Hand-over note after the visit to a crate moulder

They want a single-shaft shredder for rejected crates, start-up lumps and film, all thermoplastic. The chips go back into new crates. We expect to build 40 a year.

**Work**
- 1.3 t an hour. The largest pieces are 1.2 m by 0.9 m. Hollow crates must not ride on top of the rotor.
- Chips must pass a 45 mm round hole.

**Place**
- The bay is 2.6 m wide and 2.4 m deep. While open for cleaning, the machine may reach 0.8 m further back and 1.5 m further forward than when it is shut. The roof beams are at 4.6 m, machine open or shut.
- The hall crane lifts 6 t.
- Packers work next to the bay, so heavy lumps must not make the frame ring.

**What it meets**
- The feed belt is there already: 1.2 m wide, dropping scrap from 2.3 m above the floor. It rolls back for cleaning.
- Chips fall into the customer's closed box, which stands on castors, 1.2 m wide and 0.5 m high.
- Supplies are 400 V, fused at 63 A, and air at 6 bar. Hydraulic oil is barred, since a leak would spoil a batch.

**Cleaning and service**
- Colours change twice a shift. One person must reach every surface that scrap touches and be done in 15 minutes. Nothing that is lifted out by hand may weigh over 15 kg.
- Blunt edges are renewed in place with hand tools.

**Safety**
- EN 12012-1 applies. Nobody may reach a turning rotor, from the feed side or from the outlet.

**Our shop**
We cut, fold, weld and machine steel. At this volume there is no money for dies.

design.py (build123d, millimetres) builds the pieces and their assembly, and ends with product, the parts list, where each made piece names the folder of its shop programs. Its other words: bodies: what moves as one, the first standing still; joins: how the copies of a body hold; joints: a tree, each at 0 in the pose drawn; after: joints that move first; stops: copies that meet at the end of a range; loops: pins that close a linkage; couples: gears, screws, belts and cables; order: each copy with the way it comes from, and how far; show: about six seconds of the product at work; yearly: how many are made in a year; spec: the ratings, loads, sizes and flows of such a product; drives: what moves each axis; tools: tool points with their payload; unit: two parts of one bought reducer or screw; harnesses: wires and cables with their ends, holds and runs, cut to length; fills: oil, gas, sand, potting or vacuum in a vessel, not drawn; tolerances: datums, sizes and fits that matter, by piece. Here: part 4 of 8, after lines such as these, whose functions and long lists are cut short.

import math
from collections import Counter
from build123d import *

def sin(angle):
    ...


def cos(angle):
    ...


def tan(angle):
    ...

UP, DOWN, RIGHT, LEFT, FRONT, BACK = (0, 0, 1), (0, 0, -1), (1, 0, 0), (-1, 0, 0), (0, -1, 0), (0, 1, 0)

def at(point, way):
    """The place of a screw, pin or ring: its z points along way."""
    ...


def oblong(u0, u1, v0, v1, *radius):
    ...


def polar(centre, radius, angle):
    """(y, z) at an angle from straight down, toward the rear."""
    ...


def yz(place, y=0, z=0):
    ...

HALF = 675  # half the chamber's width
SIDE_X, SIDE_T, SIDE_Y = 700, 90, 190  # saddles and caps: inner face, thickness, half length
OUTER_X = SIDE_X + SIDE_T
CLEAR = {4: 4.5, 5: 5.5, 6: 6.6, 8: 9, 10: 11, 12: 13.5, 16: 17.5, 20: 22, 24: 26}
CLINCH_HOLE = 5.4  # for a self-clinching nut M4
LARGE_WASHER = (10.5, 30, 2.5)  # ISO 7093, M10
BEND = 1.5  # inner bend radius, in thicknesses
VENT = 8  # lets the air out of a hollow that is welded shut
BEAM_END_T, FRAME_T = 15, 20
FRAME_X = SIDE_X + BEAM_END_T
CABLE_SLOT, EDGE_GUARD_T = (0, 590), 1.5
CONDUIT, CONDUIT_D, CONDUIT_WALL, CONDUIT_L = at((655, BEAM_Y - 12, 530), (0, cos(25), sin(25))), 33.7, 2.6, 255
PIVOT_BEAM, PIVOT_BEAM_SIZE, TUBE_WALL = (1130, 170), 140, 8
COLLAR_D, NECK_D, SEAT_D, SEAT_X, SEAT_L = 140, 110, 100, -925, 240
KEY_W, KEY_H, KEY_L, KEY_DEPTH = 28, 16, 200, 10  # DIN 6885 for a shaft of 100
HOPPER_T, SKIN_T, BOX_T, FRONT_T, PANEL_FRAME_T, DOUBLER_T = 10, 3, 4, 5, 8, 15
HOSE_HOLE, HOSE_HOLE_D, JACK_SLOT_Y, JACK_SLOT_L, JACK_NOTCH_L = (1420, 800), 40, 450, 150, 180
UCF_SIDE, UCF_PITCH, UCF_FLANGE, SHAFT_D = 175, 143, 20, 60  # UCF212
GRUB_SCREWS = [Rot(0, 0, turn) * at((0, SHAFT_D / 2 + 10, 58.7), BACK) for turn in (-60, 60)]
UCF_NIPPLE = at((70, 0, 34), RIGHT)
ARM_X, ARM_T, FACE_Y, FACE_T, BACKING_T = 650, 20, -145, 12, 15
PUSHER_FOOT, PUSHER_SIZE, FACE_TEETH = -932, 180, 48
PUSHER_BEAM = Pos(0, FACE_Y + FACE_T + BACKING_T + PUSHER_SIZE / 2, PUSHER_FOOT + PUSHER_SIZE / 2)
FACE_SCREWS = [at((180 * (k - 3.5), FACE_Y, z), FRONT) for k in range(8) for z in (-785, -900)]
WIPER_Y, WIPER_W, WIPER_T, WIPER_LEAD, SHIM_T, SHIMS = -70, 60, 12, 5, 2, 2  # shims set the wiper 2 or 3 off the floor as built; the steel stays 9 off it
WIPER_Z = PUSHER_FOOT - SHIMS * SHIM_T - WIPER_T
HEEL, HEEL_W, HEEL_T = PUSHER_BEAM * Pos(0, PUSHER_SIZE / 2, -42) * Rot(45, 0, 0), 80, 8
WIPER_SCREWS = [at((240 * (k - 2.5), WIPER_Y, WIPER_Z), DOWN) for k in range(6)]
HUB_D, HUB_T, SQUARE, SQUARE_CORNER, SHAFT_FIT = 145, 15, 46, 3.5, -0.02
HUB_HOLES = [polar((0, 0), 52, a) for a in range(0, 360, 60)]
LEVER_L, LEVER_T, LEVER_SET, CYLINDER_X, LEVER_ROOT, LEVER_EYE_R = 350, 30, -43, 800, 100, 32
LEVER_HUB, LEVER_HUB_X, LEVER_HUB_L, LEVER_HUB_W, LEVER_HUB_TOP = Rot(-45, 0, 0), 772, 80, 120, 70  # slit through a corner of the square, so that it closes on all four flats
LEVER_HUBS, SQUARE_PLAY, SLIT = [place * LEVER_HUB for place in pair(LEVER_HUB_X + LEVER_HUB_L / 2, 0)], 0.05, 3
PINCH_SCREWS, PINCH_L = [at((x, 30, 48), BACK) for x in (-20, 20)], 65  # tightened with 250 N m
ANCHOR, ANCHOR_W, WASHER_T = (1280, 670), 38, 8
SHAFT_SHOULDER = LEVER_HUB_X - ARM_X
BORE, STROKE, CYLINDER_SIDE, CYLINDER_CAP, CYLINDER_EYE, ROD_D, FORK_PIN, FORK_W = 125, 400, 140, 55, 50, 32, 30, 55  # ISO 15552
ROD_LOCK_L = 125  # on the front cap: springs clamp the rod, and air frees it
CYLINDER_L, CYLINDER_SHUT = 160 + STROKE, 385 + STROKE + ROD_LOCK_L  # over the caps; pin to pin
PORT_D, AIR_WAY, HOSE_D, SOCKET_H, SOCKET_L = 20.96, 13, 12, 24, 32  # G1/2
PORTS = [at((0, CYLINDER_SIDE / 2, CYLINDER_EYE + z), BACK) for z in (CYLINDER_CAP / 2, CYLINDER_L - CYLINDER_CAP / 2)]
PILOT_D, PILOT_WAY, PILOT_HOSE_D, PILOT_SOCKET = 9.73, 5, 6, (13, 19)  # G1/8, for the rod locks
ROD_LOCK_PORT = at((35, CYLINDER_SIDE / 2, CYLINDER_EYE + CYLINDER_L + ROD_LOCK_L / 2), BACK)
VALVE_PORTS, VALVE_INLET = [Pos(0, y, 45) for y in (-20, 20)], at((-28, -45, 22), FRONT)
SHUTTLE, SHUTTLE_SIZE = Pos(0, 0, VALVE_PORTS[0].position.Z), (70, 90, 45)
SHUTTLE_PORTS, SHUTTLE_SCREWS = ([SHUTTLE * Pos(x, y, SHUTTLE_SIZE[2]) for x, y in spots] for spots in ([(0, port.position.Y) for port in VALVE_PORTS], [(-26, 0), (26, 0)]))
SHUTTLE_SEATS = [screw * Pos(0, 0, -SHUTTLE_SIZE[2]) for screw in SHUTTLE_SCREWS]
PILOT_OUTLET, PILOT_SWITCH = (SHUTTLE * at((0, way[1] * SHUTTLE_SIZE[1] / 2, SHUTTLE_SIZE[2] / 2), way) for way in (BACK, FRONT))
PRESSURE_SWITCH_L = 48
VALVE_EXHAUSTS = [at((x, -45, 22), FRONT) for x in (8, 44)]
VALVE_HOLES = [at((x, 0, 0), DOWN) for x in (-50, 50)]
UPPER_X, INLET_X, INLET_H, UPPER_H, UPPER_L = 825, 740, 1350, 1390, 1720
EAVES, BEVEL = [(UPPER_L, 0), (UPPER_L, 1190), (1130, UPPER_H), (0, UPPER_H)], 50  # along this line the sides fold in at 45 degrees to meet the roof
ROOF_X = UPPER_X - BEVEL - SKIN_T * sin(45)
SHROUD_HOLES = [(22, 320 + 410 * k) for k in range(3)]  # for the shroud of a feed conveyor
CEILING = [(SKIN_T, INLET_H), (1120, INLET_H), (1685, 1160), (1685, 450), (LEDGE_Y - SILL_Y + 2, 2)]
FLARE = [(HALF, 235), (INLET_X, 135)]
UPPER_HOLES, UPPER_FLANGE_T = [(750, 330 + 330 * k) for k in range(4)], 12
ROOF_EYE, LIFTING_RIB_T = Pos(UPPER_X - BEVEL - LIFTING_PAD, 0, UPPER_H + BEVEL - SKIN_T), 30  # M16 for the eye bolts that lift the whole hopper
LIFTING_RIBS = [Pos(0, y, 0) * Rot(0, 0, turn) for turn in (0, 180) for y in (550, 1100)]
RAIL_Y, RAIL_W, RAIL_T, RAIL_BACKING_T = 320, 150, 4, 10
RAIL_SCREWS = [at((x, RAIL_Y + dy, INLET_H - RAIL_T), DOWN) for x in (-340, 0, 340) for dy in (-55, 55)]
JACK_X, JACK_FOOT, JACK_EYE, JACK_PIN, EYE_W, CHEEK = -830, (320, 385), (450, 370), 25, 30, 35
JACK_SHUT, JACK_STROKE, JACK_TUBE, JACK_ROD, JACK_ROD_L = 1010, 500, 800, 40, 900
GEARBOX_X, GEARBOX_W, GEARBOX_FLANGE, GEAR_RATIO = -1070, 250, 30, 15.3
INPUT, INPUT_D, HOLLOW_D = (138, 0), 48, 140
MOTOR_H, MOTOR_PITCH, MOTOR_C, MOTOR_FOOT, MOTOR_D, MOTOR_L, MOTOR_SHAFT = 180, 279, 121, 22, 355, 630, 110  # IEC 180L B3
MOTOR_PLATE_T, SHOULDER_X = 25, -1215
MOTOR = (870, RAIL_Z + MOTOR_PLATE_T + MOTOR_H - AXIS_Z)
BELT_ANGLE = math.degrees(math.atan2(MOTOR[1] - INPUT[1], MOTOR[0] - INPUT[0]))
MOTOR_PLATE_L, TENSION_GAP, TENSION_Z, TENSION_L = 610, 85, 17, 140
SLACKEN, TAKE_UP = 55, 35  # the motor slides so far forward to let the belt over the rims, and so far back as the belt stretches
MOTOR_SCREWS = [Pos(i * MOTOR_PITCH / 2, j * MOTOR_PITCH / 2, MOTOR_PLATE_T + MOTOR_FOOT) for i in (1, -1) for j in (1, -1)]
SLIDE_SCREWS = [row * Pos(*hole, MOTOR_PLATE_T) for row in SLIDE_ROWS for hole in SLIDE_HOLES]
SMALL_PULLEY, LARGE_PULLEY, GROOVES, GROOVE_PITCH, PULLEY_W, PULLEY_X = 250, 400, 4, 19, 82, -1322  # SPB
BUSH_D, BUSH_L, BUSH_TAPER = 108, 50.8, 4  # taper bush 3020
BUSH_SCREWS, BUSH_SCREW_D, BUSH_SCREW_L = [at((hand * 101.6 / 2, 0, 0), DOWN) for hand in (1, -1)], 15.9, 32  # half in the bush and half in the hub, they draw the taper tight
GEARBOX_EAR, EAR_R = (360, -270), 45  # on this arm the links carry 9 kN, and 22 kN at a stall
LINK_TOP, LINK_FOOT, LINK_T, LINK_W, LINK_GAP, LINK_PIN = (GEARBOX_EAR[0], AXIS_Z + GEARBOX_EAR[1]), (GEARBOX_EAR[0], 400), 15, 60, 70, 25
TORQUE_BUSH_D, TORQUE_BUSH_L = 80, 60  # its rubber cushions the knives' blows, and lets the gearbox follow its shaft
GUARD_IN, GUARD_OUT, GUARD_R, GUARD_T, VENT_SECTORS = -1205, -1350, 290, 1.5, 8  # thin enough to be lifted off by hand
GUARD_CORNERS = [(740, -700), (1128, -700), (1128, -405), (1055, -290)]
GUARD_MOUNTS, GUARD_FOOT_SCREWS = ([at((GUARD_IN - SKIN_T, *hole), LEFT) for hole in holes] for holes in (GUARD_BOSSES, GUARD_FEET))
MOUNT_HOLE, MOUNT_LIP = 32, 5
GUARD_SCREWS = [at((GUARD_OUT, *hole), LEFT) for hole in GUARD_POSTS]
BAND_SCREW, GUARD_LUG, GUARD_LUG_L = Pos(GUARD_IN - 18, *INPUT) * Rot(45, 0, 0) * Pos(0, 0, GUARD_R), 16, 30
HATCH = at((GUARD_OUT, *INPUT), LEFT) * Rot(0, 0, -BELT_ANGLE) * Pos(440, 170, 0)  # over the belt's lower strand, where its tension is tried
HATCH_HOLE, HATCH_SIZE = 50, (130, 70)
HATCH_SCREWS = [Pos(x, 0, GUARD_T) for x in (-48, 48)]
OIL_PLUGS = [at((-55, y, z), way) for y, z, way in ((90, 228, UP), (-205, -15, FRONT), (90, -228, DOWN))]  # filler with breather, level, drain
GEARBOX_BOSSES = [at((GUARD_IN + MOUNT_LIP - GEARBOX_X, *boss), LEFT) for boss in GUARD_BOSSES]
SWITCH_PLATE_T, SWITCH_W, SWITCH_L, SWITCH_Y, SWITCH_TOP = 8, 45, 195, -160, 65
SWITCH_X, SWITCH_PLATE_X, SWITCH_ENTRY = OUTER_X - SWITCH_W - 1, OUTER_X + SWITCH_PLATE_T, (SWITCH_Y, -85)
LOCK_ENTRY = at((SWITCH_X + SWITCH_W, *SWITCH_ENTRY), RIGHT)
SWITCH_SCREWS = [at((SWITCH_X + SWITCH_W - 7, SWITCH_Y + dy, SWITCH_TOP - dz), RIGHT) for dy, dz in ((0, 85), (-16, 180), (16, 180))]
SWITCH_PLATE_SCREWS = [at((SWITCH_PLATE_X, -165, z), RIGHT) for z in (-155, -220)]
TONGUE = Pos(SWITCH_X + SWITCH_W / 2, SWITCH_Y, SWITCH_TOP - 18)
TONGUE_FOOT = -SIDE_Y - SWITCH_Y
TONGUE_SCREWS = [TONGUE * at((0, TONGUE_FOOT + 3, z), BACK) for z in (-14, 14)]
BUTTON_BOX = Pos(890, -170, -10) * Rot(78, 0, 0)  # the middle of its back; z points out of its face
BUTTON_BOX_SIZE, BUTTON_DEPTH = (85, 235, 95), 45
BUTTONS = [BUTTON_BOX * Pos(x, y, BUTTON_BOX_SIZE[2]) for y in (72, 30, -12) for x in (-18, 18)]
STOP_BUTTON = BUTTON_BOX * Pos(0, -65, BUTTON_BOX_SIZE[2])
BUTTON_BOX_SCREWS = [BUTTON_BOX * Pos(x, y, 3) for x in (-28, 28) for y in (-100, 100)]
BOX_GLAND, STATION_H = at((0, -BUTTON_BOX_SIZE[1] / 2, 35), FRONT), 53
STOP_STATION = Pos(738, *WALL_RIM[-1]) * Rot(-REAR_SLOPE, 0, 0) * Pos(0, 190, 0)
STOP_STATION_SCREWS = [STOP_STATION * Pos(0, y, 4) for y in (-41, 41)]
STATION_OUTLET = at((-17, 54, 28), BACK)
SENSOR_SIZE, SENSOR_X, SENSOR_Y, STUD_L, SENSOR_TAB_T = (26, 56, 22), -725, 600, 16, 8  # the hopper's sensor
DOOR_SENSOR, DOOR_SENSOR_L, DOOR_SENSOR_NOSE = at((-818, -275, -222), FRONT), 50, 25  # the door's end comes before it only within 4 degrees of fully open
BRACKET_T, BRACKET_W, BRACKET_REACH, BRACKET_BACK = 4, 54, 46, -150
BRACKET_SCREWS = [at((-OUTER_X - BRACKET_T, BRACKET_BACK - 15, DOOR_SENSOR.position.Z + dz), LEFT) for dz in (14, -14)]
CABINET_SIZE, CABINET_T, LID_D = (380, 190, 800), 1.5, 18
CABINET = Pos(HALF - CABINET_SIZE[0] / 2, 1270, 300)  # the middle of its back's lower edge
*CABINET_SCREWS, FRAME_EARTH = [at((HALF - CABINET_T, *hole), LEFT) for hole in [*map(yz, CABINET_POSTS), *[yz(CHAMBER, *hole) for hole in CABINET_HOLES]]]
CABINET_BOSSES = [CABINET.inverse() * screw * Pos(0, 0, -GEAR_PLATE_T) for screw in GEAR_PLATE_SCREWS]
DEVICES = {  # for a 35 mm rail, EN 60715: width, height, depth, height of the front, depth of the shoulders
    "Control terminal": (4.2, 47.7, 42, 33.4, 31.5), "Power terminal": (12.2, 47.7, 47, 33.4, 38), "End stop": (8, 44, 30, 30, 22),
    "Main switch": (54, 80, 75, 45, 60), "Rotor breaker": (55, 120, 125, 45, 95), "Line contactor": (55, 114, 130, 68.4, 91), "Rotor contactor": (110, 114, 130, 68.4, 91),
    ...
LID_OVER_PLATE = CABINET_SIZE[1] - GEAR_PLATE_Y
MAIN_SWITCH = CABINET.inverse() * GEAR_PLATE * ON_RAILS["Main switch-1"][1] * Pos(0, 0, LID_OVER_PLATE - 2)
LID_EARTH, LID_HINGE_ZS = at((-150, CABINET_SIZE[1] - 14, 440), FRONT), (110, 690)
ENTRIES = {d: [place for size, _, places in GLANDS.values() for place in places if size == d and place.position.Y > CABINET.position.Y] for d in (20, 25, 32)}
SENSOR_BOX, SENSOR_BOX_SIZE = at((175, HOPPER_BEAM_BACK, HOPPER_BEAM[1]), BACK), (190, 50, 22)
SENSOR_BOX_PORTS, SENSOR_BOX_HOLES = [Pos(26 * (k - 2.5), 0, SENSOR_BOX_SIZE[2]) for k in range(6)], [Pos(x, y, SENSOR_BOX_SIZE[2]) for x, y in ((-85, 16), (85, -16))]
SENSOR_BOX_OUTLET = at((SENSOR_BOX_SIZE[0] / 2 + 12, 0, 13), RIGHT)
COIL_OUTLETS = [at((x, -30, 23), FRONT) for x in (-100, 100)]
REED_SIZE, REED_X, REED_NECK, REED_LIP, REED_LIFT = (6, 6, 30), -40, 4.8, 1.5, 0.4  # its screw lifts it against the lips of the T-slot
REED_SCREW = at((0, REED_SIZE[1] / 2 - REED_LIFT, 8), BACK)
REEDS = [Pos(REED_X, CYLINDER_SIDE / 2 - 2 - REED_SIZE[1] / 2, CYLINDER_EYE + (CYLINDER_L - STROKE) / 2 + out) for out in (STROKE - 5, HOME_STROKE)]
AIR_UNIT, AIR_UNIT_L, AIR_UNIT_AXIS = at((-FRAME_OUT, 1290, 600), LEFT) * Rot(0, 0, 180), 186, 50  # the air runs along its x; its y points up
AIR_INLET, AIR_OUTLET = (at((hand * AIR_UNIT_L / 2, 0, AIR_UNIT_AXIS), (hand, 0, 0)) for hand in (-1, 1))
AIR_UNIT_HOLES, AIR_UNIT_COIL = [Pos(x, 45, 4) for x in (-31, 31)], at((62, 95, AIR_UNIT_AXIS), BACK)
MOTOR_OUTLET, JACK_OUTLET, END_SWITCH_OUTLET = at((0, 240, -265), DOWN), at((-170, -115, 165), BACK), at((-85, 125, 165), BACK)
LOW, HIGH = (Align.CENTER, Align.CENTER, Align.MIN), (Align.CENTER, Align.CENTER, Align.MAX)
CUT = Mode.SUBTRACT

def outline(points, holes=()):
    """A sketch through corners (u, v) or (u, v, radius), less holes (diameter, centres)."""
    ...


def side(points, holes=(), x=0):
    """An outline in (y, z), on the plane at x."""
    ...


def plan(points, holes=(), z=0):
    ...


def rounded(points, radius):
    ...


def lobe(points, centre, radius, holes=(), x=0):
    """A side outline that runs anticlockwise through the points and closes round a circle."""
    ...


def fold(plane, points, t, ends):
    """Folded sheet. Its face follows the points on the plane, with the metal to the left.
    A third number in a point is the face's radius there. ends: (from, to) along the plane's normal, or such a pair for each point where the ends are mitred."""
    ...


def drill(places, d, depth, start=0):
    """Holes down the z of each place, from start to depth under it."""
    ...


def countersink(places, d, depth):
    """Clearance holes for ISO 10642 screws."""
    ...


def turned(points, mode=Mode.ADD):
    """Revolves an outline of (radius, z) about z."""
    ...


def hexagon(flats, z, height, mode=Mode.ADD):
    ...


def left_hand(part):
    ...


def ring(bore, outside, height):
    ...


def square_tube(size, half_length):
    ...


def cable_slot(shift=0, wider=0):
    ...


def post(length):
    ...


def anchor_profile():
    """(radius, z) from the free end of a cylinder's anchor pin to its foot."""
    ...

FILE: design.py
def make_anchor_pin():
    profile = anchor_profile()
    with BuildPart() as part:
        turned([(0, 0), (0, profile[0][1]), *profile])
        drill([Pos(0, 0, profile[0][1])], 12, 28)
    return part.part


def make_anchor_washer():
    return ring(CLEAR[12], 44, WASHER_T)


# ---- Pusher
def make_pusher_arm():
    y, foot, top = FACE_Y + FACE_T, PUSHER_FOOT - 4, PUSHER_FOOT + PUSHER_SIZE
    with BuildPart() as part:
        extrude(lobe([(y, top), (y, foot), (125, foot), (67, foot + 58), (67, top)], (0, 0), 100, [(SHAFT_D, [(0, 0)]), (16, HUB_HOLES)]), ARM_T)
    return part.part


def make_pusher_beam():
    with BuildPart() as part:
        add(square_tube(PUSHER_SIZE, ARM_X))
        drill([PUSHER_BEAM.inverse() * screw for screw in WIPER_SCREWS], 8, PUSHER_FOOT - WIPER_Z + TUBE_WALL)
        drill([at((0, PUSHER_SIZE / 2, 0), BACK)], VENT, TUBE_WALL)
    return part.part


def make_pusher_backing():
    with BuildPart() as part:
        extrude(side(oblong(FACE_Y + FACE_T, FACE_Y + FACE_T + BACKING_T, PUSHER_FOOT, PUSHER_FOOT + PUSHER_SIZE - 12)), ARM_X, both=True)
        drill(FACE_SCREWS, 12, FACE_T + BACKING_T)
    return part.part


def make_pusher_heel():  # on the way back it slides under the scrap that has fallen behind the pusher
    with BuildPart() as part:
        extrude(side(oblong(0, HEEL_T, -HEEL_W, 0)), ARM_X, both=True)
    return part.part


def make_pusher_face():  # its serrated top grips the scrap
    half, foot, top = HALF - 3, PUSHER_FOOT - 3, PUSHER_FOOT + PUSHER_SIZE + 2
    teeth = [(half - half * k / FACE_TEETH, top - 12 * (1 - k % 2)) for k in range(2 * FACE_TEETH + 1)]
    with BuildPart() as part:
        extrude(Plane.XZ.offset(-FACE_Y) * outline([(-half, foot), (half, foot), *teeth]), -FACE_T)
        countersink(FACE_SCREWS, 12, FACE_T)
    return part.part


def make_wiper():  # its chamfers ride over the seam between floor and back wall
    with BuildPart() as part:
        with Locations((0, WIPER_Y, WIPER_Z)):
            Box(2 * ARM_X - 2, WIPER_W, WIPER_T, align=LOW)
        chamfer(part.edges().filter_by(Axis.X).group_by(Axis.Z)[0], WIPER_LEAD)
        countersink(WIPER_SCREWS, 8, WIPER_T)
    return part.part


def make_wiper_shim():
    with BuildPart() as part:
        extrude(plan(oblong(1 - ARM_X, ARM_X - 1, -WIPER_W / 2, WIPER_W / 2), [(CLEAR[8], [(screw.position.X, 0) for screw in WIPER_SCREWS])]), -SHIM_T)
    return part.part


def make_pusher_shaft():  # from the arm's inner face; runs in a UCF212
    r, end = (SHAFT_D + SHAFT_FIT) / 2, SHAFT_SHOULDER + LEVER_HUB_L - 0.5
    with BuildPart() as part:
        turned([(0, -HUB_T), (HUB_D / 2, -HUB_T), (HUB_D / 2, 0), (r, 0), (r, end - 1), (r - 1, end), (0, end)])
        with Locations((0, 0, SHAFT_SHOULDER)):
            with PolarLocations(SQUARE / 2 + 10, 4):
                Box(20, SHAFT_D, LEVER_HUB_L, align=LOW, mode=CUT)
        countersink([at((*hole, -HUB_T), DOWN) for hole in HUB_HOLES], 16, HUB_T)
        drill([Pos(0, 0, end)], 16, 34)
    return part.part


def make_lever():  # welded all round to its hub; its eye takes a dry bush
    tip, root = polar((0, 0), LEVER_L, LEVER_SET), [yz(LEVER_HUB, hand * LEVER_ROOT / 2, -LEVER_HUB_W / 2) for hand in (1, -1)]
    with BuildPart() as part:
        extrude(lobe(root, tip, LEVER_EYE_R, [(FORK_PIN + 4, [tip])]), LEVER_T / 2, both=True)
    return part.part


def make_lever_hub():  # two screws across the slit clamp it on the shaft's square without play
    with BuildPart() as part:
        with BuildSketch(Plane.YZ):
            add(outline(oblong(-LEVER_HUB_W / 2, LEVER_HUB_W / 2, -LEVER_HUB_W / 2, LEVER_HUB_TOP)))
            RectangleRounded(SQUARE + SQUARE_PLAY, SQUARE + SQUARE_PLAY, SQUARE_CORNER, rotation=45, mode=CUT)
            add(outline(oblong(-SLIT / 2, SLIT / 2, 0, LEVER_HUB_TOP)), mode=CUT)
        extrude(amount=LEVER_HUB_L / 2, both=True)
        drill(PINCH_SCREWS, 26, 0, -LEVER_HUB_W / 2)
        drill(PINCH_SCREWS, CLEAR[16], PINCH_SCREWS[0].position.Y)
        drill(PINCH_SCREWS, 16, PINCH_L + 8)
    return part.part


def make_lever_washer():
    return ring(CLEAR[16], 70, WASHER_T)


def make_flange_bearing():
    with BuildPart() as part:
        with BuildSketch():
            RectangleRounded(UCF_SIDE, UCF_SIDE, 16)
            with GridLocations(UCF_PITCH, UCF_PITCH, 2, 2):
                Circle(9.5, mode=CUT)
        extrude(amount=UCF_FLANGE)
        with Locations((0, 0, UCF_FLANGE)):
            Cone(67.5, 62.5, 28, align=LOW)
        with Locations(UCF_NIPPLE):
            Cylinder(9, 12, align=HIGH)
        drill([UCF_NIPPLE], 10, 8)
        drill([UCF_NIPPLE], 4, 40)
        Hole(37.85)
    return part.part


def make_flange_bearing_ring():
    with BuildPart() as part:
        turned(oblong(SHAFT_D / 2, 37.8, 3.6, 68.7))
        drill(GRUB_SCREWS, 10, 12)
    return part.part


def tee_section(width, neck, depth):
    top = REED_SIZE[1] / 2
    half = [(width / 2, -depth), (width / 2, top - REED_LIP), (neck / 2, top - REED_LIP), (neck / 2, top)]
    return outline([(hand * x, y) for hand in (1, -1) for x, y in half[::hand]])


def make_cylinder():  # about its rear eye
    with BuildPart() as part:
        for start, length, size in ((0, CYLINDER_CAP, CYLINDER_SIDE), (0, CYLINDER_L, CYLINDER_SIDE - 4), (CYLINDER_L - CYLINDER_CAP, CYLINDER_CAP, CYLINDER_SIDE)):
            with BuildSketch(Plane.XY.offset(CYLINDER_EYE + start)):
                RectangleRounded(size, size, 16)
            extrude(amount=length)
        with BuildSketch(Plane.XY.offset(CYLINDER_EYE + CYLINDER_L)):  # rod lock
            RectangleRounded(CYLINDER_SIDE, CYLINDER_SIDE, 24)
        extrude(amount=ROD_LOCK_L)
        turned(oblong(0, 30, CYLINDER_EYE + CYLINDER_L, CYLINDER_EYE + CYLINDER_L + ROD_LOCK_L + 45))
        drill([ROD_LOCK_PORT], PILOT_D, 9)
        extrude(lobe([(50, CYLINDER_EYE), (-50, CYLINDER_EYE)], (0, 0), 38, [(FORK_PIN, [(0, 0)])]), 18.5, both=True)
        turned(oblong(0, BORE / 2, CYLINDER_EYE + CYLINDER_CAP, CYLINDER_EYE + CYLINDER_L - CYLINDER_CAP), CUT)
        turned(oblong(0, ROD_D / 2 + 0.1, CYLINDER_L - CYLINDER_CAP, CYLINDER_SHUT), CUT)
        drill(PORTS, PORT_D, 15)
        drill(PORTS, AIR_WAY, 35)
        drill([at(port.position - (0, 28, 0), way) for port, way in zip(PORTS, (UP, DOWN))], AIR_WAY, 0, -CYLINDER_CAP)
        slot, width, depth = Pos(REED_X, REEDS[0].position.Y, CYLINDER_EYE + CYLINDER_L / 2), REED_SIZE[0] + 0.2, REED_SIZE[1] / 2 + REED_LIFT
        extrude(slot * tee_section(width, REED_NECK + 0.2, depth), CYLINDER_L / 2 - CYLINDER_CAP, both=True, mode=CUT)
        with Locations(slot):  # where the switches drop in
            Box(width, 2 * depth, REED_SIZE[2] + 4, mode=CUT)
    return part.part


def make_cylinder_rod():  # with piston and fork; drawn in, about the cylinder's eye
    piston = CYLINDER_EYE + CYLINDER_CAP
    with BuildPart() as part:
        turned(oblong(0, BORE / 2 - 0.1, piston, piston + CYLINDER_L - 2 * CYLINDER_CAP - STROKE))
        turned(oblong(0, ROD_D / 2, piston, CYLINDER_SHUT - 100))
        with Locations((0, 0, CYLINDER_SHUT + 38)):
            Box(FORK_W, FORK_W, 148, align=HIGH)
            Box(LEVER_T + 0.5, FORK_W, 100, align=HIGH, mode=CUT)
        drill([at((FORK_W / 2, 0, CYLINDER_SHUT), RIGHT)], FORK_PIN, FORK_W)
    return part.part


def make_fork_pin():
    r = FORK_PIN / 2 - 0.025
    with BuildPart() as part:
        turned([(0, 5), (19, 5), (19, 0), (r, 0), (r, -FORK_W - 0.2), (14.3, -FORK_W - 0.2), (14.3, -FORK_W - 1.8), (r, -FORK_W - 1.8), (r, -FORK_W - 6), (0, -FORK_W - 6)])
    return part.part


def make_air_valve():
    with BuildPart() as part:
        Box(140, 90, 45, align=LOW)
        extrude(plan(oblong(-125, 125, -18, 18, 3), z=5), 36)  # coils
        with Locations(*COIL_OUTLETS):
            Cylinder(6, 12, align=HIGH)
        drill([*VALVE_PORTS, VALVE_INLET, *VALVE_EXHAUSTS], PORT_D, 15)
        drill([*VALVE_HOLES, *SHUTTLE_SEATS], 6, 12)
    return part.part


def make_shuttle_block():  # both lines pass it freely; its shuttle leads the higher of their pressures to the rod locks and the pressure switch. The shuttle and its drillings are left out
    with BuildPart() as part:
        with Locations(SHUTTLE):
            Box(*SHUTTLE_SIZE, align=LOW)
        drill(SHUTTLE_PORTS, PORT_D, 15)
        drill(SHUTTLE_PORTS, AIR_WAY, SHUTTLE_SIZE[2])
        drill([PILOT_OUTLET, PILOT_SWITCH], PILOT_D, 9)
        drill(SHUTTLE_SCREWS, CLEAR[6], SHUTTLE_SIZE[2])
    return part.part


def make_pressure_switch():
    with BuildPart() as part:
        turned([(0, -6), (PILOT_D / 2, -6), (PILOT_D / 2, 0), (9, 0), (9, PRESSURE_SWITCH_L, 2), (0, PRESSURE_SWITCH_L)])
        hexagon(19, 0, 12)
    return part.part


def pilot_fitting(ways):
    """A G1/8 stud with a push-in socket toward each of the ways."""
    height, length = PILOT_SOCKET
    sockets = [at((0, 0, height), way) for way in ways]
    with BuildPart() as part:
        turned([(0, -6), (PILOT_D / 2, -6), (PILOT_D / 2, 0), (6.2, 0), (6.2, height + 8), (0, height + 8)])
        hexagon(13, 0, 5)
        with Locations(*sockets):
            Cylinder(5.5, length, align=LOW)
        turned(oblong(0, PILOT_WAY / 2, -6, height + 3), CUT)
        drill(sockets, 4, 0, -length)
    return part.part


def make_pilot_tee():
    return pilot_fitting([RIGHT, LEFT])


def make_pilot_elbow():
    return pilot_fitting([BACK])


def air_fitting(ways):
    """A G1/2 stud with a push-in socket toward each of the ways."""
    sockets = [at((0, 0, SOCKET_H), way) for way in ways]
    with BuildPart() as part:
        turned(oblong(0, PORT_D / 2, -9, 38))
        hexagon(24, 0, 8)
        with Locations(*sockets):
            Cylinder(10, SOCKET_L, align=LOW)
        turned(oblong(0, 5, -9, 30), CUT)
        drill(sockets, 8, 0, -SOCKET_L)
    return part.part


def make_flow_control():
    return air_fitting([BACK])


def make_tee_fitting():
    return air_fitting([RIGHT, LEFT])


def make_feed_elbow():
    return air_fitting([BACK])


def make_silencer():  # G1/2
    with BuildPart() as part:
        turned([(0, -9), (PORT_D / 2, -9), (PORT_D / 2, 8), (8, 42, 3), (0, 42)])
        hexagon(24, 0, 8)
        turned(oblong(0, 6, -9, 36), CUT)
    return part.part


def make_air_service_unit():  # in a row: lockable dump valve, filter-regulator, soft-start valve
    module = AIR_UNIT_L / 3
    with BuildPart() as part:
        extrude(plan(oblong(-45, 45, -30, 55, 5)), 4)
        Box(90, 40, AIR_UNIT_AXIS, align=LOW)
        with Locations(*[(x, 0, AIR_UNIT_AXIS) for x in (-module, 0, module)]):
            Box(module, module, module)
        for x, way, d, length in ((-module, BACK, 44, 65), (0, BACK, 46, 115), (module, BACK, 30, 95), (-module, FRONT, 22, 75), (0, FRONT, 54, 160), (module, FRONT, 22, 75), (0, UP, 44, 55)):
            with Locations(at((x, 0, AIR_UNIT_AXIS), way)):  # knobs, coil, silencers, bowl and gauge
                Cylinder(d / 2, length, align=LOW)
        drill([AIR_INLET, AIR_OUTLET], PORT_D, 15)
        drill([AIR_INLET], AIR_WAY, AIR_UNIT_L)
        drill(AIR_UNIT_HOLES, CLEAR[6], 4)
    return part.part

def make_reed_switch():
    width, height, length = REED_SIZE
    with BuildPart() as part:
        extrude(tee_section(width, REED_NECK, height / 2), length / 2, both=True)
        with Locations((0, 6, -10)):
            Box(REED_NECK, 10, 10)
        drill([REED_SCREW], 3, height, -REED_LIFT)
    return part.part


def make_sensor_box():
    length, width, height = SENSOR_BOX_SIZE
    with BuildPart() as part:
        extrude(plan(oblong(-length / 2, length / 2, -width / 2, width / 2, 5)), height)
        with Locations(SENSOR_BOX_OUTLET):
            Cylinder(7, 12, align=HIGH)
        drill(SENSOR_BOX_PORTS, 12, 10)
        with Locations(*SENSOR_BOX_PORTS):
            Cylinder(4.1, 10, align=HIGH)
        drill(SENSOR_BOX_HOLES, CLEAR[4], height)
    return part.part


def make_grommet():
    r = HOSE_HOLE_D / 2
    with BuildPart() as part:
        turned(oblong(r - 3, r + 4, -3, HOPPER_T + 3, 2))
        turned(oblong(r, r + 4, 0, HOPPER_T), CUT)
    return part.part


def make_conduit_bush():  # without the ribs that grip the conduit
    bore = CONDUIT_D / 2 - CONDUIT_WALL
    with BuildPart() as part:
        turned([(bore - 1, -12), (bore, -12), (bore, 0), (CONDUIT_D / 2, 0), (CONDUIT_D / 2, 3, 1), (bore - 1, 3, 2)])
    return part.part


def make_slot_grommet():  # as it sits squeezed in its slot
    with BuildPart() as part:
        extrude(cable_slot(), FRAME_T)
        extrude(Pos(FRAME_T, 0, 0) * cable_slot(wider=4), EDGE_GUARD_T)
        extrude(cable_slot(wider=-EDGE_GUARD_T), FRAME_T + EDGE_GUARD_T, mode=CUT)
    return part.part


# ---- Upper hopper
def eaves(out):
    """The line of the eaves, set out by a distance."""
    normals = [Vector(b[1] - a[1], a[0] - b[0]).normalized() for a, b in zip(EAVES, EAVES[1:])]
    return [tuple(Vector(corner) + (a + b) * out / (1 + a.dot(b)))[:2] for corner, a, b in zip(EAVES, normals[:1] + normals, normals + normals[-1:])]


def make_upper_side():
    relief = (BEND + 1) * SKIN_T + 0.5
    *corners, (_, top) = eaves(-1.5 * SKIN_T)
    with BuildPart() as part:
        extrude(side([(relief, 0), *corners, (relief, top)], x=UPPER_X - SKIN_T), SKIN_T)
        fold(Plane.XY, [(INLET_X, 0), (UPPER_X, 0), (UPPER_X, 20)], SKIN_T, (0, INLET_H))
        extrude(side(oblong(SKIN_T, relief, INLET_H + SKIN_T, top), x=UPPER_X - SKIN_T), SKIN_T)
        for k, gaps in enumerate(((0, 2), (2, 0.8), (0.8, SKIN_T))):  # the mitres stand open for their welds
            edge = Plane((0, *EAVES[k]), RIGHT, Vector(0, *EAVES[k + 1]) - Vector(0, *EAVES[k]))
            section = [(UPPER_X, -20), (UPPER_X, 0), (UPPER_X - BEVEL, BEVEL)]
            mitres = [[edge.to_local_coords(Vector(0, *corner)).Z for corner in eaves(out)[k:k + 2]] for _, out in section]
            fold(edge, section, SKIN_T, [(start + gaps[0], end - gaps[1]) for start, end in mitres])
        drill([at((UPPER_X, *hole), RIGHT) for hole in SHROUD_HOLES], CLEAR[6], SKIN_T)
    return part.part


def make_left_upper_side():
    return left_hand(make_upper_side())


def make_roof():
    relief = (BEND + 1) * SKIN_T + 0.5
    brow = [(UPPER_X, INLET_H), (UPPER_X, UPPER_H), (UPPER_X - BEVEL + relief, UPPER_H + BEVEL - relief)]
    with BuildPart() as part:
        fold(Plane.YZ, [*eaves(BEVEL), (0, INLET_H)], SKIN_T, (-ROOF_X, ROOF_X))
        extrude(Plane.XZ * outline([(hand * x, z) for hand in (1, -1) for x, z in brow[::hand]]), -SKIN_T)
        drill([rib * ROOF_EYE for rib in LIFTING_RIBS], CLEAR[16], 0, -SKIN_T)
    return part.part


def make_lifting_rib():  # takes an eye bolt's pull past the roof, into the side and, through the ceiling, into the liner
    (x, _, top), sole, wall = ROOF_EYE.position, INLET_H + SKIN_T, UPPER_X - SKIN_T
    with BuildPart() as part:
        extrude(Plane.XZ * outline([(HALF - 20, sole), (wall, sole), (wall, UPPER_H - 5), (x + 30, top), (x - 30, top), (HALF - 20, UPPER_H - 5)]), LIFTING_RIB_T / 2, both=True)
        drill([ROOF_EYE], 16, 36)
    return part.part


def make_ceiling():
    with BuildPart() as part:
        fold(Plane.YZ, CEILING, SKIN_T, (SKIN_T - UPPER_X, UPPER_X - SKIN_T))
        drill(RAIL_SCREWS, CLEAR[10], 10)
    return part.part


def make_inlet_liner():
    with BuildPart() as part:
        fold(Plane.XY, [(HALF, 300), *FLARE, (INLET_X, SKIN_T)], SKIN_T, (0, INLET_H))
        extrude(side([(300, 0), (300, INLET_H), *rounded(CEILING[1:4], 6), CEILING[4], (CEILING[4][0], 0)], x=HALF), SKIN_T)
    return part.part


def make_left_inlet_liner():
    return left_hand(make_inlet_liner())


def make_upper_flange():  # the left one lies the other way up
    with BuildPart() as part:
        extrude(plan(oblong(HALF + SKIN_T, UPPER_X - SKIN_T, FLARE[0][1] + 10, CEILING[4][0] - 10), [(10, UPPER_HOLES)]), UPPER_FLANGE_T / 2, both=True)
    return part.part


def make_baffle():
    with BuildPart() as part:
        fold(Plane.YZ, [(885, INLET_H - 150), (930, INLET_H - 110), (930, INLET_H), (720, INLET_H)], SKIN_T, (-HALF, HALF))
    return part.part


def curtain_bar(d, thickness):
    with BuildPart() as part:
        extrude(plan(oblong(5 - HALF, HALF - 5, -RAIL_W / 2, RAIL_W / 2, 5), [(d, [(s.position.X, s.position.Y - RAIL_Y) for s in RAIL_SCREWS])]), thickness)
    return part.part


def make_curtain_clamp():
    return curtain_bar(CLEAR[10], RAIL_T)


def make_curtain_backing():
    return curtain_bar(10, RAIL_BACKING_T)


# ---- Jack
def make_jack():  # about its lower eye
    with BuildPart() as part:
        extrude(lobe([(30, 60), (-30, 60)], (0, 0), 30, [(JACK_PIN + 0.1, [(0, 0)])]), EYE_W / 2, both=True)
        turned([(0, 50), (45, 50), (45, 270), (35, 270), (35, JACK_TUBE), (0, JACK_TUBE)])
        extrude(plan(oblong(-125, 65, -65, 65, 25), z=95), 140)  # worm gear
        with Locations(at((-85, -65, 165), FRONT)):  # motor
            Cylinder(60, 30, align=LOW)
            with Locations((0, 0, 30)):
                Cylinder(72, 240, align=LOW)
            with Locations((-85, 0, 110)):
                Box(50, 80, 80)
        fillet(part.edges().filter_by(GeomType.CIRCLE).sort_by(Axis.Y)[0], 20)
        with Locations(JACK_OUTLET):
            Cylinder(11, 20, align=HIGH)
        with Locations(END_SWITCH_OUTLET * Pos(0, 0, -15)):  # cam switch on the worm's free end
            Box(70, 70, 45, align=HIGH)
            Cylinder(8, 15, align=LOW)
        turned(oblong(0, JACK_ROD / 2 + 0.1, JACK_SHUT - JACK_ROD_L, JACK_TUBE), CUT)
    return part.part


def make_jack_rod():  # about its eye
    with BuildPart() as part:
        extrude(lobe([(-12, -60), (12, -60)], (0, 0), 30, [(JACK_PIN + 0.1, [(0, 0)])]), EYE_W / 2, both=True)
        turned(oblong(0, JACK_ROD / 2, -JACK_ROD_L, -55))
    return part.part


# ---- Drive
def make_gearbox():  # about the middle of its output
    bolts = [(y, hand * 256) for y in (-110, 10, 130) for hand in (1, -1)] + [(y, z) for y in (-232, 412) for z in (-130, 0, 130)] + [(250, 256)]
    with BuildPart() as part:
        extrude(side(oblong(-205, 385, -228, 228, 190)), GEARBOX_W / 2, both=True)
        fillet(part.edges().filter_by(Axis.X, reverse=True), 45)
        flange = [(y, hand * z, 50) for hand in (1, -1) for y, z in [(-260, 160), (-140, 285), (320, 285), (440, 190)][::hand]]
        extrude(side(flange, [(34, [(-172, 200), (362, 212)])]), GEARBOX_FLANGE / 2, both=True)  # with two lifting holes
        extrude(lobe([(420, -190), (270, -270)], GEARBOX_EAR, EAR_R), GEARBOX_FLANGE / 2, both=True)
        with Locations(at((0, *GEARBOX_EAR), RIGHT)):
            Cylinder(EAR_R - 8, LINK_GAP)
            Cylinder(LINK_PIN / 2, LINK_GAP, mode=CUT)
        with BuildSketch(Plane.YZ):
            with Locations(*bolts):
                RegularPolygon(13, 6)
        extrude(amount=GEARBOX_FLANGE / 2 + 11, both=True)
        with Locations(*GEARBOX_BOSSES):
            Cylinder(16, 20, align=HIGH)
        drill(GEARBOX_BOSSES, 10, 25)
        with Locations(*OIL_PLUGS):
            Cylinder(20, 8)
        with BuildSketch(*[Plane(plug) for plug in OIL_PLUGS]):
            RegularPolygon(13.5, 6, major_radius=False)
        extrude(amount=14)
        with Locations(OIL_PLUGS[0]):
            Cylinder(11, 34, align=LOW)
        for centre, d, half in (((0, 0), HOLLOW_D + 0.2, 150), ((0, 0), 224, 42), (INPUT, 56.2, 150)):
            drill([at((half, *centre), RIGHT)], d, 2 * half)
    return part.part


def make_gearbox_output():  # hollow shaft and wheel; the teeth are not drawn
    half = HOLLOW_D / 2
    middle = SEAT_X - GEARBOX_X
    with BuildPart() as part:
        turned([(SEAT_D / 2, 0), (half, 0), (half, middle - 40), (110, middle - 40), (110, middle + 40), (half, middle + 40), (half, SEAT_L), (SEAT_D / 2, SEAT_L)])
        extrude(plan(oblong(-KEY_W / 2, KEY_W / 2, 0, SEAT_D / 2 + 6.4)), SEAT_L, mode=CUT)
    return part.part


def shaft_end():
    """48 x 110 with its key, from the shoulder."""
    turned([(0, 0), (INPUT_D / 2, 0), (INPUT_D / 2, MOTOR_SHAFT - 2), (INPUT_D / 2 - 2, MOTOR_SHAFT), (0, MOTOR_SHAFT)])
    extrude(plan(oblong(-7, 7, 0, INPUT_D / 2 + 3.5), z=5), 100)


def make_gearbox_input():
    with BuildPart() as part:
        shaft_end()
        Cylinder(27.5, GEARBOX_X + GEARBOX_W / 2 - SHOULDER_X, align=HIGH)
    return part.part


def make_motor():  # about its shaft's shoulder; the feet are at -y
    r, nose, tail = MOTOR_D / 2, -50, 140 - MOTOR_L
    middle = -MOTOR_C - MOTOR_PITCH / 2
    with BuildPart() as part:
        turned([(0, -1), (70, -1), (70, -18), (163, -18, 12), (163, nose), (156, nose), (156, tail), (r, tail), (r, -MOTOR_L, 18), (0, -MOTOR_L)])
        with BuildSketch(Plane.XY.offset(nose)):
            with PolarLocations(160, 21, -10, 210):
                Rectangle(35, 6)
        extrude(amount=tail - nose)  # cooling fins
        for hand in (1, -1):
            foot = [(hand * x, y) for x, y in ((92, -MOTOR_H), (162, -MOTOR_H), (162, MOTOR_FOOT - MOTOR_H), (120, MOTOR_FOOT - MOTOR_H), (120, -90), (92, -90))]
            extrude(plan(foot, z=middle), 161, both=True)
        drill([at((i * MOTOR_PITCH / 2, MOTOR_FOOT - MOTOR_H, middle + j * MOTOR_PITCH / 2), BACK) for i in (1, -1) for j in (1, -1)], 14.5, MOTOR_FOOT)
        extrude(plan(oblong(-82, 82, 130, 280, 8), z=-70), -165)  # terminal box
        with Locations(Rot(0, 0, 40) * at((0, 150, -330), BACK)):  # eye bolt
            Cylinder(17, 36, align=LOW)
            with Locations(at((0, 0, 57), RIGHT)):
                Torus(24, 7)
        with BuildSketch(Plane.XY.offset(-MOTOR_L)):  # the fan's air inlet
            for x in range(-126, 127, 18):
                with Locations((x, 0)):
                    Rectangle(8, 2 * round(math.sqrt((r - 30) ** 2 - x**2)))
        extrude(amount=20, mode=CUT)
        with Locations(MOTOR_OUTLET):
            Cylinder(18, 30, align=HIGH)
        turned(oblong(0, INPUT_D / 2 + 0.1, 35 - MOTOR_L, 0), CUT)
    return part.part


def make_motor_shaft():
    with BuildPart() as part:
        shaft_end()
        Cylinder(INPUT_D / 2, MOTOR_L - 36, align=HIGH)
    return part.part


def make_motor_plate():  # slides on the deck to tension the belt; holes for IEC 180L feet
    with BuildPart() as part:
        with BuildSketch():
            RectangleRounded(340, MOTOR_PLATE_L, 10)
            with Locations(*[(s.position.X, s.position.Y + (SLACKEN - TAKE_UP) / 2) for s in SLIDE_SCREWS]):
                SlotCenterToCenter(SLACKEN + TAKE_UP, 18, rotation=90, mode=CUT)
        extrude(amount=MOTOR_PLATE_T)
        drill(MOTOR_SCREWS, 12, MOTOR_FOOT + MOTOR_PLATE_T)
    return part.part


def vees(radius, top, bottom):
    """The corners of the SPB grooves, or of the belt's ribs, between two heights over the datum radius."""
    middles = [PULLEY_W / 2 + GROOVE_PITCH * (k - (GROOVES - 1) / 2) for k in range(GROOVES)]
    return [(radius + h, z + hand * (7 + h * tan(19))) for z in middles for hand, h in ((-1, top), (-1, bottom), (1, bottom), (1, top))]


def make_pulley(datum):
    r, large = datum / 2, BUSH_D / 2 - 0.02
    small = large - BUSH_L * tan(BUSH_TAPER)
    with BuildPart() as part:
        turned([(large, 0), (75, 0), (75, 18), (r - 22, 18), (r - 22, 0), (r + 3.5, 0), *vees(r, 3.5, -14.5), (r + 3.5, PULLEY_W), (r - 22, PULLEY_W), (r - 22, 32), (75, 32), (75, BUSH_L), (small, BUSH_L)])
        drill(BUSH_SCREWS, BUSH_SCREW_D + 0.1, BUSH_L)
    return part.part


def make_taper_bush():  # with its two screws
    with BuildPart() as part:
        turned([(INPUT_D / 2, 0), (BUSH_D / 2, 0), (BUSH_D / 2 - BUSH_L * tan(BUSH_TAPER), BUSH_L), (INPUT_D / 2, BUSH_L)])
        extrude(plan(oblong(-7, 7, 0, INPUT_D / 2 + 3.8)), BUSH_L, mode=CUT)
        extrude(plan(oblong(-0.75, 0.75, -BUSH_D, 0)), BUSH_L, mode=CUT)
        with Locations(*BUSH_SCREWS):
            Cylinder(BUSH_SCREW_D / 2, BUSH_SCREW_L, align=HIGH)
        with BuildSketch(*[Plane(screw) for screw in BUSH_SCREWS]):
            RegularPolygon(4, 6, major_radius=False)
        extrude(amount=-8, mode=CUT)
    return part.part


def make_belt():  # four ribs under one band; about the large pulley, the small one along x
    large, small, span = LARGE_PULLEY / 2, SMALL_PULLEY / 2, math.dist(INPUT, MOTOR)
    lean = math.degrees(math.acos((large - small) / span))
    with BuildPart() as part:
        for x, r, start, wrap in ((0, large, lean, 360 - 2 * lean), (span, small, -lean, 2 * lean)):
            ribs = vees(r, 4.5, -9.5)
            section = Plane.XZ * outline([*ribs, (r + 7, ribs[-1][1]), (r + 7, ribs[0][1])])
            revolve(Pos(x, 0, 0) * Rot(0, 0, start) * section, Axis((x, 0, 0), UP), wrap)
            extrude(Pos(x, 0, 0) * Rot(0, 0, start) * section, span * sin(lean), dir=(sin(start), -cos(start), 0))
    return part.part


def make_torque_link():  # about its lower bolt
    length = LINK_TOP[1] - LINK_FOOT[1]
    with BuildPart() as part:
        with BuildSketch(Plane.YZ):
            with Locations((0, length / 2)):
                SlotCenterToCenter(length, LINK_W, rotation=90)
            with Locations((0, 0), (0, length)):
                Circle(LINK_PIN / 2, mode=CUT)
        extrude(amount=LINK_T / 2, both=True)
    return part.part


def make_torque_bush():  # rubber, bonded between two steel sleeves
    r, end = (TORQUE_BUSH_D + 0.06) / 2, TORQUE_BUSH_L / 2
    half = [(LINK_PIN / 2, LINK_GAP / 2), (20, LINK_GAP / 2), (20, end), (r - 3, end - 4), (r - 3, end), (r, end)]
    with BuildPart() as part:
        turned([(radius, hand * z) for hand in (1, -1) for radius, z in half[::hand]])
    return part.part


def make_guard_mount():  # lets the gearbox rock behind the guard, which stands on the deck
    r = MOUNT_HOLE / 2
    with BuildPart() as part:
        turned(oblong(LARGE_WASHER[0] / 2, r + 5, -SKIN_T - MOUNT_LIP, MOUNT_LIP))
        turned(oblong(r, r + 5, -SKIN_T, 0), CUT)
    return part.part


def guard_outline(x, inset=0):
    with BuildSketch(Plane.YZ.offset(x)) as sketch:
        add(Plane.YZ.to_local_coords(lobe(GUARD_CORNERS, INPUT, GUARD_R)))
        fillet([sketch.vertices().sort_by_distance((*corner, 0))[0] for corner in GUARD_CORNERS], 25)
        if inset:
            offset(amount=-inset)
    return sketch.sketch


def make_guard_back():
    with BuildPart() as part:
        extrude(guard_outline(GUARD_IN, GUARD_T + 1), -SKIN_T)
        drill(GUARD_MOUNTS, MOUNT_HOLE, SKIN_T)
        drill(GUARD_FOOT_SCREWS, CLEAR[6], SKIN_T)
        with BuildSketch(Plane.YZ.offset(GUARD_IN)):
            with Locations(INPUT):
                Circle(32)
            with Locations((MOTOR[0] - (SLACKEN - TAKE_UP) / 2, MOTOR[1])):
                SlotCenterToCenter(SLACKEN + TAKE_UP, 146)
        extrude(amount=-SKIN_T, mode=CUT)
    return part.part


def guard_band():
    depth = GUARD_OUT + GUARD_T - GUARD_IN
    with BuildPart() as part:
        extrude(guard_outline(GUARD_IN), depth)
        extrude(guard_outline(GUARD_IN, GUARD_T), depth, mode=CUT)
        extrude(side(oblong(975, 975.5, -710, -690), x=GUARD_IN), depth, mode=CUT)  # its seam
    return part.part


def make_guard_band():
    with BuildPart() as part:
        add(guard_band())
        drill([BAND_SCREW], CLEAR[6], 2 * GUARD_T, -1)
    return part.part


def make_guard_lug():  # on the guard's back, for the screw that steadies the band
    with BuildPart() as part:
        Box(GUARD_LUG_L, GUARD_LUG, GUARD_LUG, align=HIGH)
        Hole(3)
    return part.part


def make_guard_face():  # vented by a ring and three chevrons of slots that no finger passes
    with BuildPart() as part:
        extrude(guard_outline(GUARD_OUT), GUARD_T)
        with BuildSketch(Plane.YZ.offset(GUARD_OUT).shift_origin((GUARD_OUT, *INPUT))):
            for r in range(220, 100, -14):
                Circle(r)
                Circle(r - 8, mode=CUT)
            with PolarLocations(0, VENT_SECTORS // 2, 0, 180):
                Rectangle(2 * GUARD_R, 30, mode=CUT)
            for start in (310 + 90 * chevron + 16 * slot for chevron in range(3) for slot in range(3)):
                arm = [(start - 70, 115), (start, 0), (start - 70, -115)]
                add(outline(arm + [(u + 9, v) for u, v in arm[::-1]]), rotation=BELT_ANGLE)
        extrude(amount=GUARD_T, mode=CUT)
        drill(GUARD_SCREWS, CLEAR[8], GUARD_T)
        drill([HATCH], HATCH_HOLE, GUARD_T)
        drill([HATCH * screw for screw in HATCH_SCREWS], CLINCH_HOLE, 2 * GUARD_T)
    return part.part


def make_guard_hatch():
    with BuildPart() as part:
        with BuildSketch():
            SlotOverall(*HATCH_SIZE)
        extrude(amount=GUARD_T)
        drill(HATCH_SCREWS, CLEAR[4], GUARD_T)
    return part.part


def make_guard_post():
    return post(GUARD_IN - SKIN_T - GUARD_OUT - GUARD_T)


# ---- Controls
def make_switch_plate():
    with BuildPart() as part:
        extrude(side([(-SIDE_Y - 3, -235, 5), (-138, -235, 5), (-138, -62), (-148, -45), (-148, 40, 5), (-SIDE_Y - 3, 40, 5)], [(28, [SWITCH_ENTRY])], OUTER_X), SWITCH_PLATE_T)
        drill(SWITCH_PLATE_SCREWS, CLEAR[8], SWITCH_PLATE_T)
    return part.part


def make_box_plate():  # about the button box's back
    width, height, _ = BUTTON_BOX_SIZE
    root = SWITCH_PLATE_X - BUTTON_BOX.position.X
    with BuildPart() as part:
        extrude(plan([(root, -100), (-width / 2, -height / 2), (width / 2, -height / 2, 6), (width / 2, height / 2, 6), (-width / 2, height / 2), (root, 45)]), -5)
        drill([BUTTON_BOX.inverse() * screw for screw in BUTTON_BOX_SCREWS], 4, 10)
    return part.part


def make_guard_lock():  # about the tongue's slot
    with BuildPart() as part:
        with BuildSketch(Plane.XY.offset(-18)):
            RectangleRounded(SWITCH_W, SWITCH_W, 3)
        extrude(amount=36 - SWITCH_L)
        screws = [TONGUE.inverse() * screw for screw in SWITCH_SCREWS]
        drill(screws, CLEAR[5], SWITCH_W)
        drill(screws, 9.5, 0, -8)
        drill([TONGUE.inverse() * LOCK_ENTRY], 20, 10)  # cable entry M20
    return part.part


def make_guard_lock_head():
    with BuildPart() as part:
        with BuildSketch():
            RectangleRounded(SWITCH_W, SWITCH_W, 3)
        extrude(amount=18, both=True)
        funnel = [(-SWITCH_W / 2, 5), (8 - SWITCH_W / 2, 2), (12, 2)]
        extrude(side([(y, hand * z) for hand in (1, -1) for y, z in funnel[::hand]]), 11, both=True, mode=CUT)
    return part.part


def make_tongue():
    with BuildPart() as part:
        extrude(plan(oblong(-8, 8, TONGUE_FOOT, 9, 2)), 1.5, both=True)
        extrude(plan(oblong(-8, 8, TONGUE_FOOT, TONGUE_FOOT + 3)), 21, both=True)
        drill([TONGUE.inverse() * screw for screw in TONGUE_SCREWS], 4.3, 3)
    return part.part


def make_button_box():
    width, height, depth = BUTTON_BOX_SIZE
    with BuildPart() as part:
        extrude(plan(oblong(-width / 2, width / 2, -height / 2, height / 2, 6)), depth - 3)
        offset(amount=-3, openings=part.faces().sort_by(Axis.Z)[-1])
        drill([BUTTON_BOX.inverse() * screw for screw in BUTTON_BOX_SCREWS], CLEAR[4], 3)
        drill([BOX_GLAND], 20, 3)
    return part.part


def make_button_box_lid():
    width, height, depth = BUTTON_BOX_SIZE
    with BuildPart() as part:
        extrude(plan(oblong(-width / 2, width / 2, -height / 2, height / 2, 6), z=depth), -3)
        drill([BUTTON_BOX.inverse() * button for button in [*BUTTONS, STOP_BUTTON]], 22.3, 3)  # for 22 mm devices
    return part.part


def make_button():
    with BuildPart() as part:
        turned([(0, -BUTTON_DEPTH), (9, -BUTTON_DEPTH), (9, -14), (11, -14), (11, 0), (14.75, 0), (14.75, 9, 2), (11.5, 9), (11.5, 12, 1), (0, 12)])
    return part.part


def make_stop_button():
    with BuildPart() as part:
        turned([(0, -BUTTON_DEPTH - 1), (9, -BUTTON_DEPTH - 1), (9, -14), (11, -14), (11, 0), (14.75, 0), (14.75, 11), (11, 11), (11, 20), (20, 22), (20, 39, 8), (0, 39)])
    return part.part


def make_stop_plate():
    return ring(22.3, 52, 1)


def make_button_nut():  # M22 x 1.5
    return ring(22, 29, 7)


def make_stop_station():
    with BuildPart() as part:
        extrude(plan(oblong(-34, 34, -34, 34, 8)), STATION_H)
        extrude(plan(oblong(-10, 10, -48, 48, 4)), 4)
        with Locations(STATION_OUTLET):
            Cylinder(10, 22, align=HIGH)
        drill([STOP_STATION.inverse() * screw for screw in STOP_STATION_SCREWS], CLEAR[4], 4)
    return part.part


def make_stop_station_head():
    with BuildPart() as part:
        turned([(0, 0), (14.75, 0), (14.75, 11), (11, 11), (11, 20), (20, 22), (20, 39, 8), (0, 39)])
    return part.part


def make_gland(d, cable):  # EN 62444, pitch 1.5
    r = d / 2
    with BuildPart() as part:
        turned([(0, -9), (r, -9), (r, 0), (r + 1.5, 0), (r + 1.5, 28, 4), (0, 28)])
        hexagon(d + 4, 0, 6)
        hexagon(d + 4, 10, 11)
        Hole(cable / 2 + 0.2)
    return part.part


def make_lamp():
    with BuildPart() as part:
        turned([(0, -STUD_L), (6, -STUD_L), (6, 0), (22, 0), (29, 12), (29, 37), (24, 37), (24, 35), (26, 35), (26, 32), (0, 32)])
    return part.part


def make_lamp_lens():
    with BuildPart() as part:
        turned([(0, 32), (26, 32), (26, 35), (23.8, 35), (23.8, 39, 3), (0, 39)])
    return part.part


def coded_case(stud):
    width, length, height = SENSOR_SIZE
    with BuildPart() as part:
        extrude(plan(oblong(-width / 2, width / 2, -length / 2, length / 2, 4)), height)
        Cylinder(stud / 2, STUD_L, align=HIGH)
    return part.part


def make_sensor():  # its plug sits in the stud's end
    return coded_case(12)


def make_sensor_magnet():
    return coded_case(8)


def make_sensor_bracket():
    _, y, z = DOOR_SENSOR.position
    with BuildPart() as part:
        fold(Plane.XY, [(-OUTER_X - BRACKET_REACH, y), (-OUTER_X, y), (-OUTER_X, BRACKET_BACK)], BRACKET_T, (z - BRACKET_W / 2, z + BRACKET_W / 2))
        drill([DOOR_SENSOR], CLEAR[12], BRACKET_T)
        drill(BRACKET_SCREWS, CLEAR[8], BRACKET_T)
    return part.part


def make_door_sensor():  # its plug sits in its tail
    with BuildPart() as part:
        turned(oblong(0, 6, DOOR_SENSOR_NOSE - DOOR_SENSOR_L, DOOR_SENSOR_NOSE - 6))
        Cylinder(5.2, DOOR_SENSOR_NOSE, align=LOW)
    return part.part


# ---- Cabinet
def make_cabinet_post():
    return post(FRAME_X - HALF)


def hinge_knuckles(shift):
    with Locations(*[(-CABINET_SIZE[0] / 2 - 5.5, CABINET_SIZE[1] - LID_D, z + 15.1 * shift) for z in LID_HINGE_ZS]):
        Cylinder(5, 30)
        with Locations((3, 6 * shift, 0)):
            Box(6, 10, 30)


def make_cabinet():
    width, depth, height = CABINET_SIZE
    with BuildPart() as part:
        Box(width, depth - LID_D, height, align=(Align.CENTER, Align.MIN, Align.MIN))
        offset(amount=-CABINET_T, openings=part.faces().sort_by(Axis.Y)[-1])
        hinge_knuckles(-1)
        with Locations(*CABINET_BOSSES):
            Cylinder(8, 10, align=HIGH)
        drill(CABINET_BOSSES, 8, 9.5)
        drill([CABINET.inverse() * screw for screw in [*CABINET_SCREWS, FRAME_EARTH]], CLEAR[8], CABINET_T)
        for d, places in ENTRIES.items():
            drill([CABINET.inverse() * place for place in places], d + 0.3, CABINET_T)
    return part.part


def make_cabinet_lid():  # with two quarter-turn locks and an earth boss
    width, depth, height = CABINET_SIZE
    locks = [at((width / 2 - 30, depth, z), BACK) for z in LID_HINGE_ZS]
    with BuildPart() as part:
        with Locations((0, depth, 0)):
            Box(width, LID_D, height, align=(Align.CENTER, Align.MAX, Align.MIN))
        offset(amount=-CABINET_T, openings=part.faces().sort_by(Axis.Y)[0])
        hinge_knuckles(1)
        with Locations(*locks):
            Cylinder(14, 4, align=LOW)
            Cylinder(11, LID_D, align=HIGH)
        with Locations(*[lock * Pos(0, 0, 4) for lock in locks]):
            Box(3, 16, 6, mode=CUT)
        with Locations(LID_EARTH):
            Cylinder(8, 13, align=HIGH)
        drill([LID_EARTH], 8, 12.5)
        drill([MAIN_SWITCH], 22.3, CABINET_T)
    return part.part


def make_main_switch():  # its shaft reaches the handle on the door
    with BuildPart() as part:
        add(make_rail_device(*DEVICES["Main switch"]))
        extrude(plan(oblong(-3, 3, -3, 3), z=LID_OVER_PLATE), 50 - LID_OVER_PLATE)
    return part.part
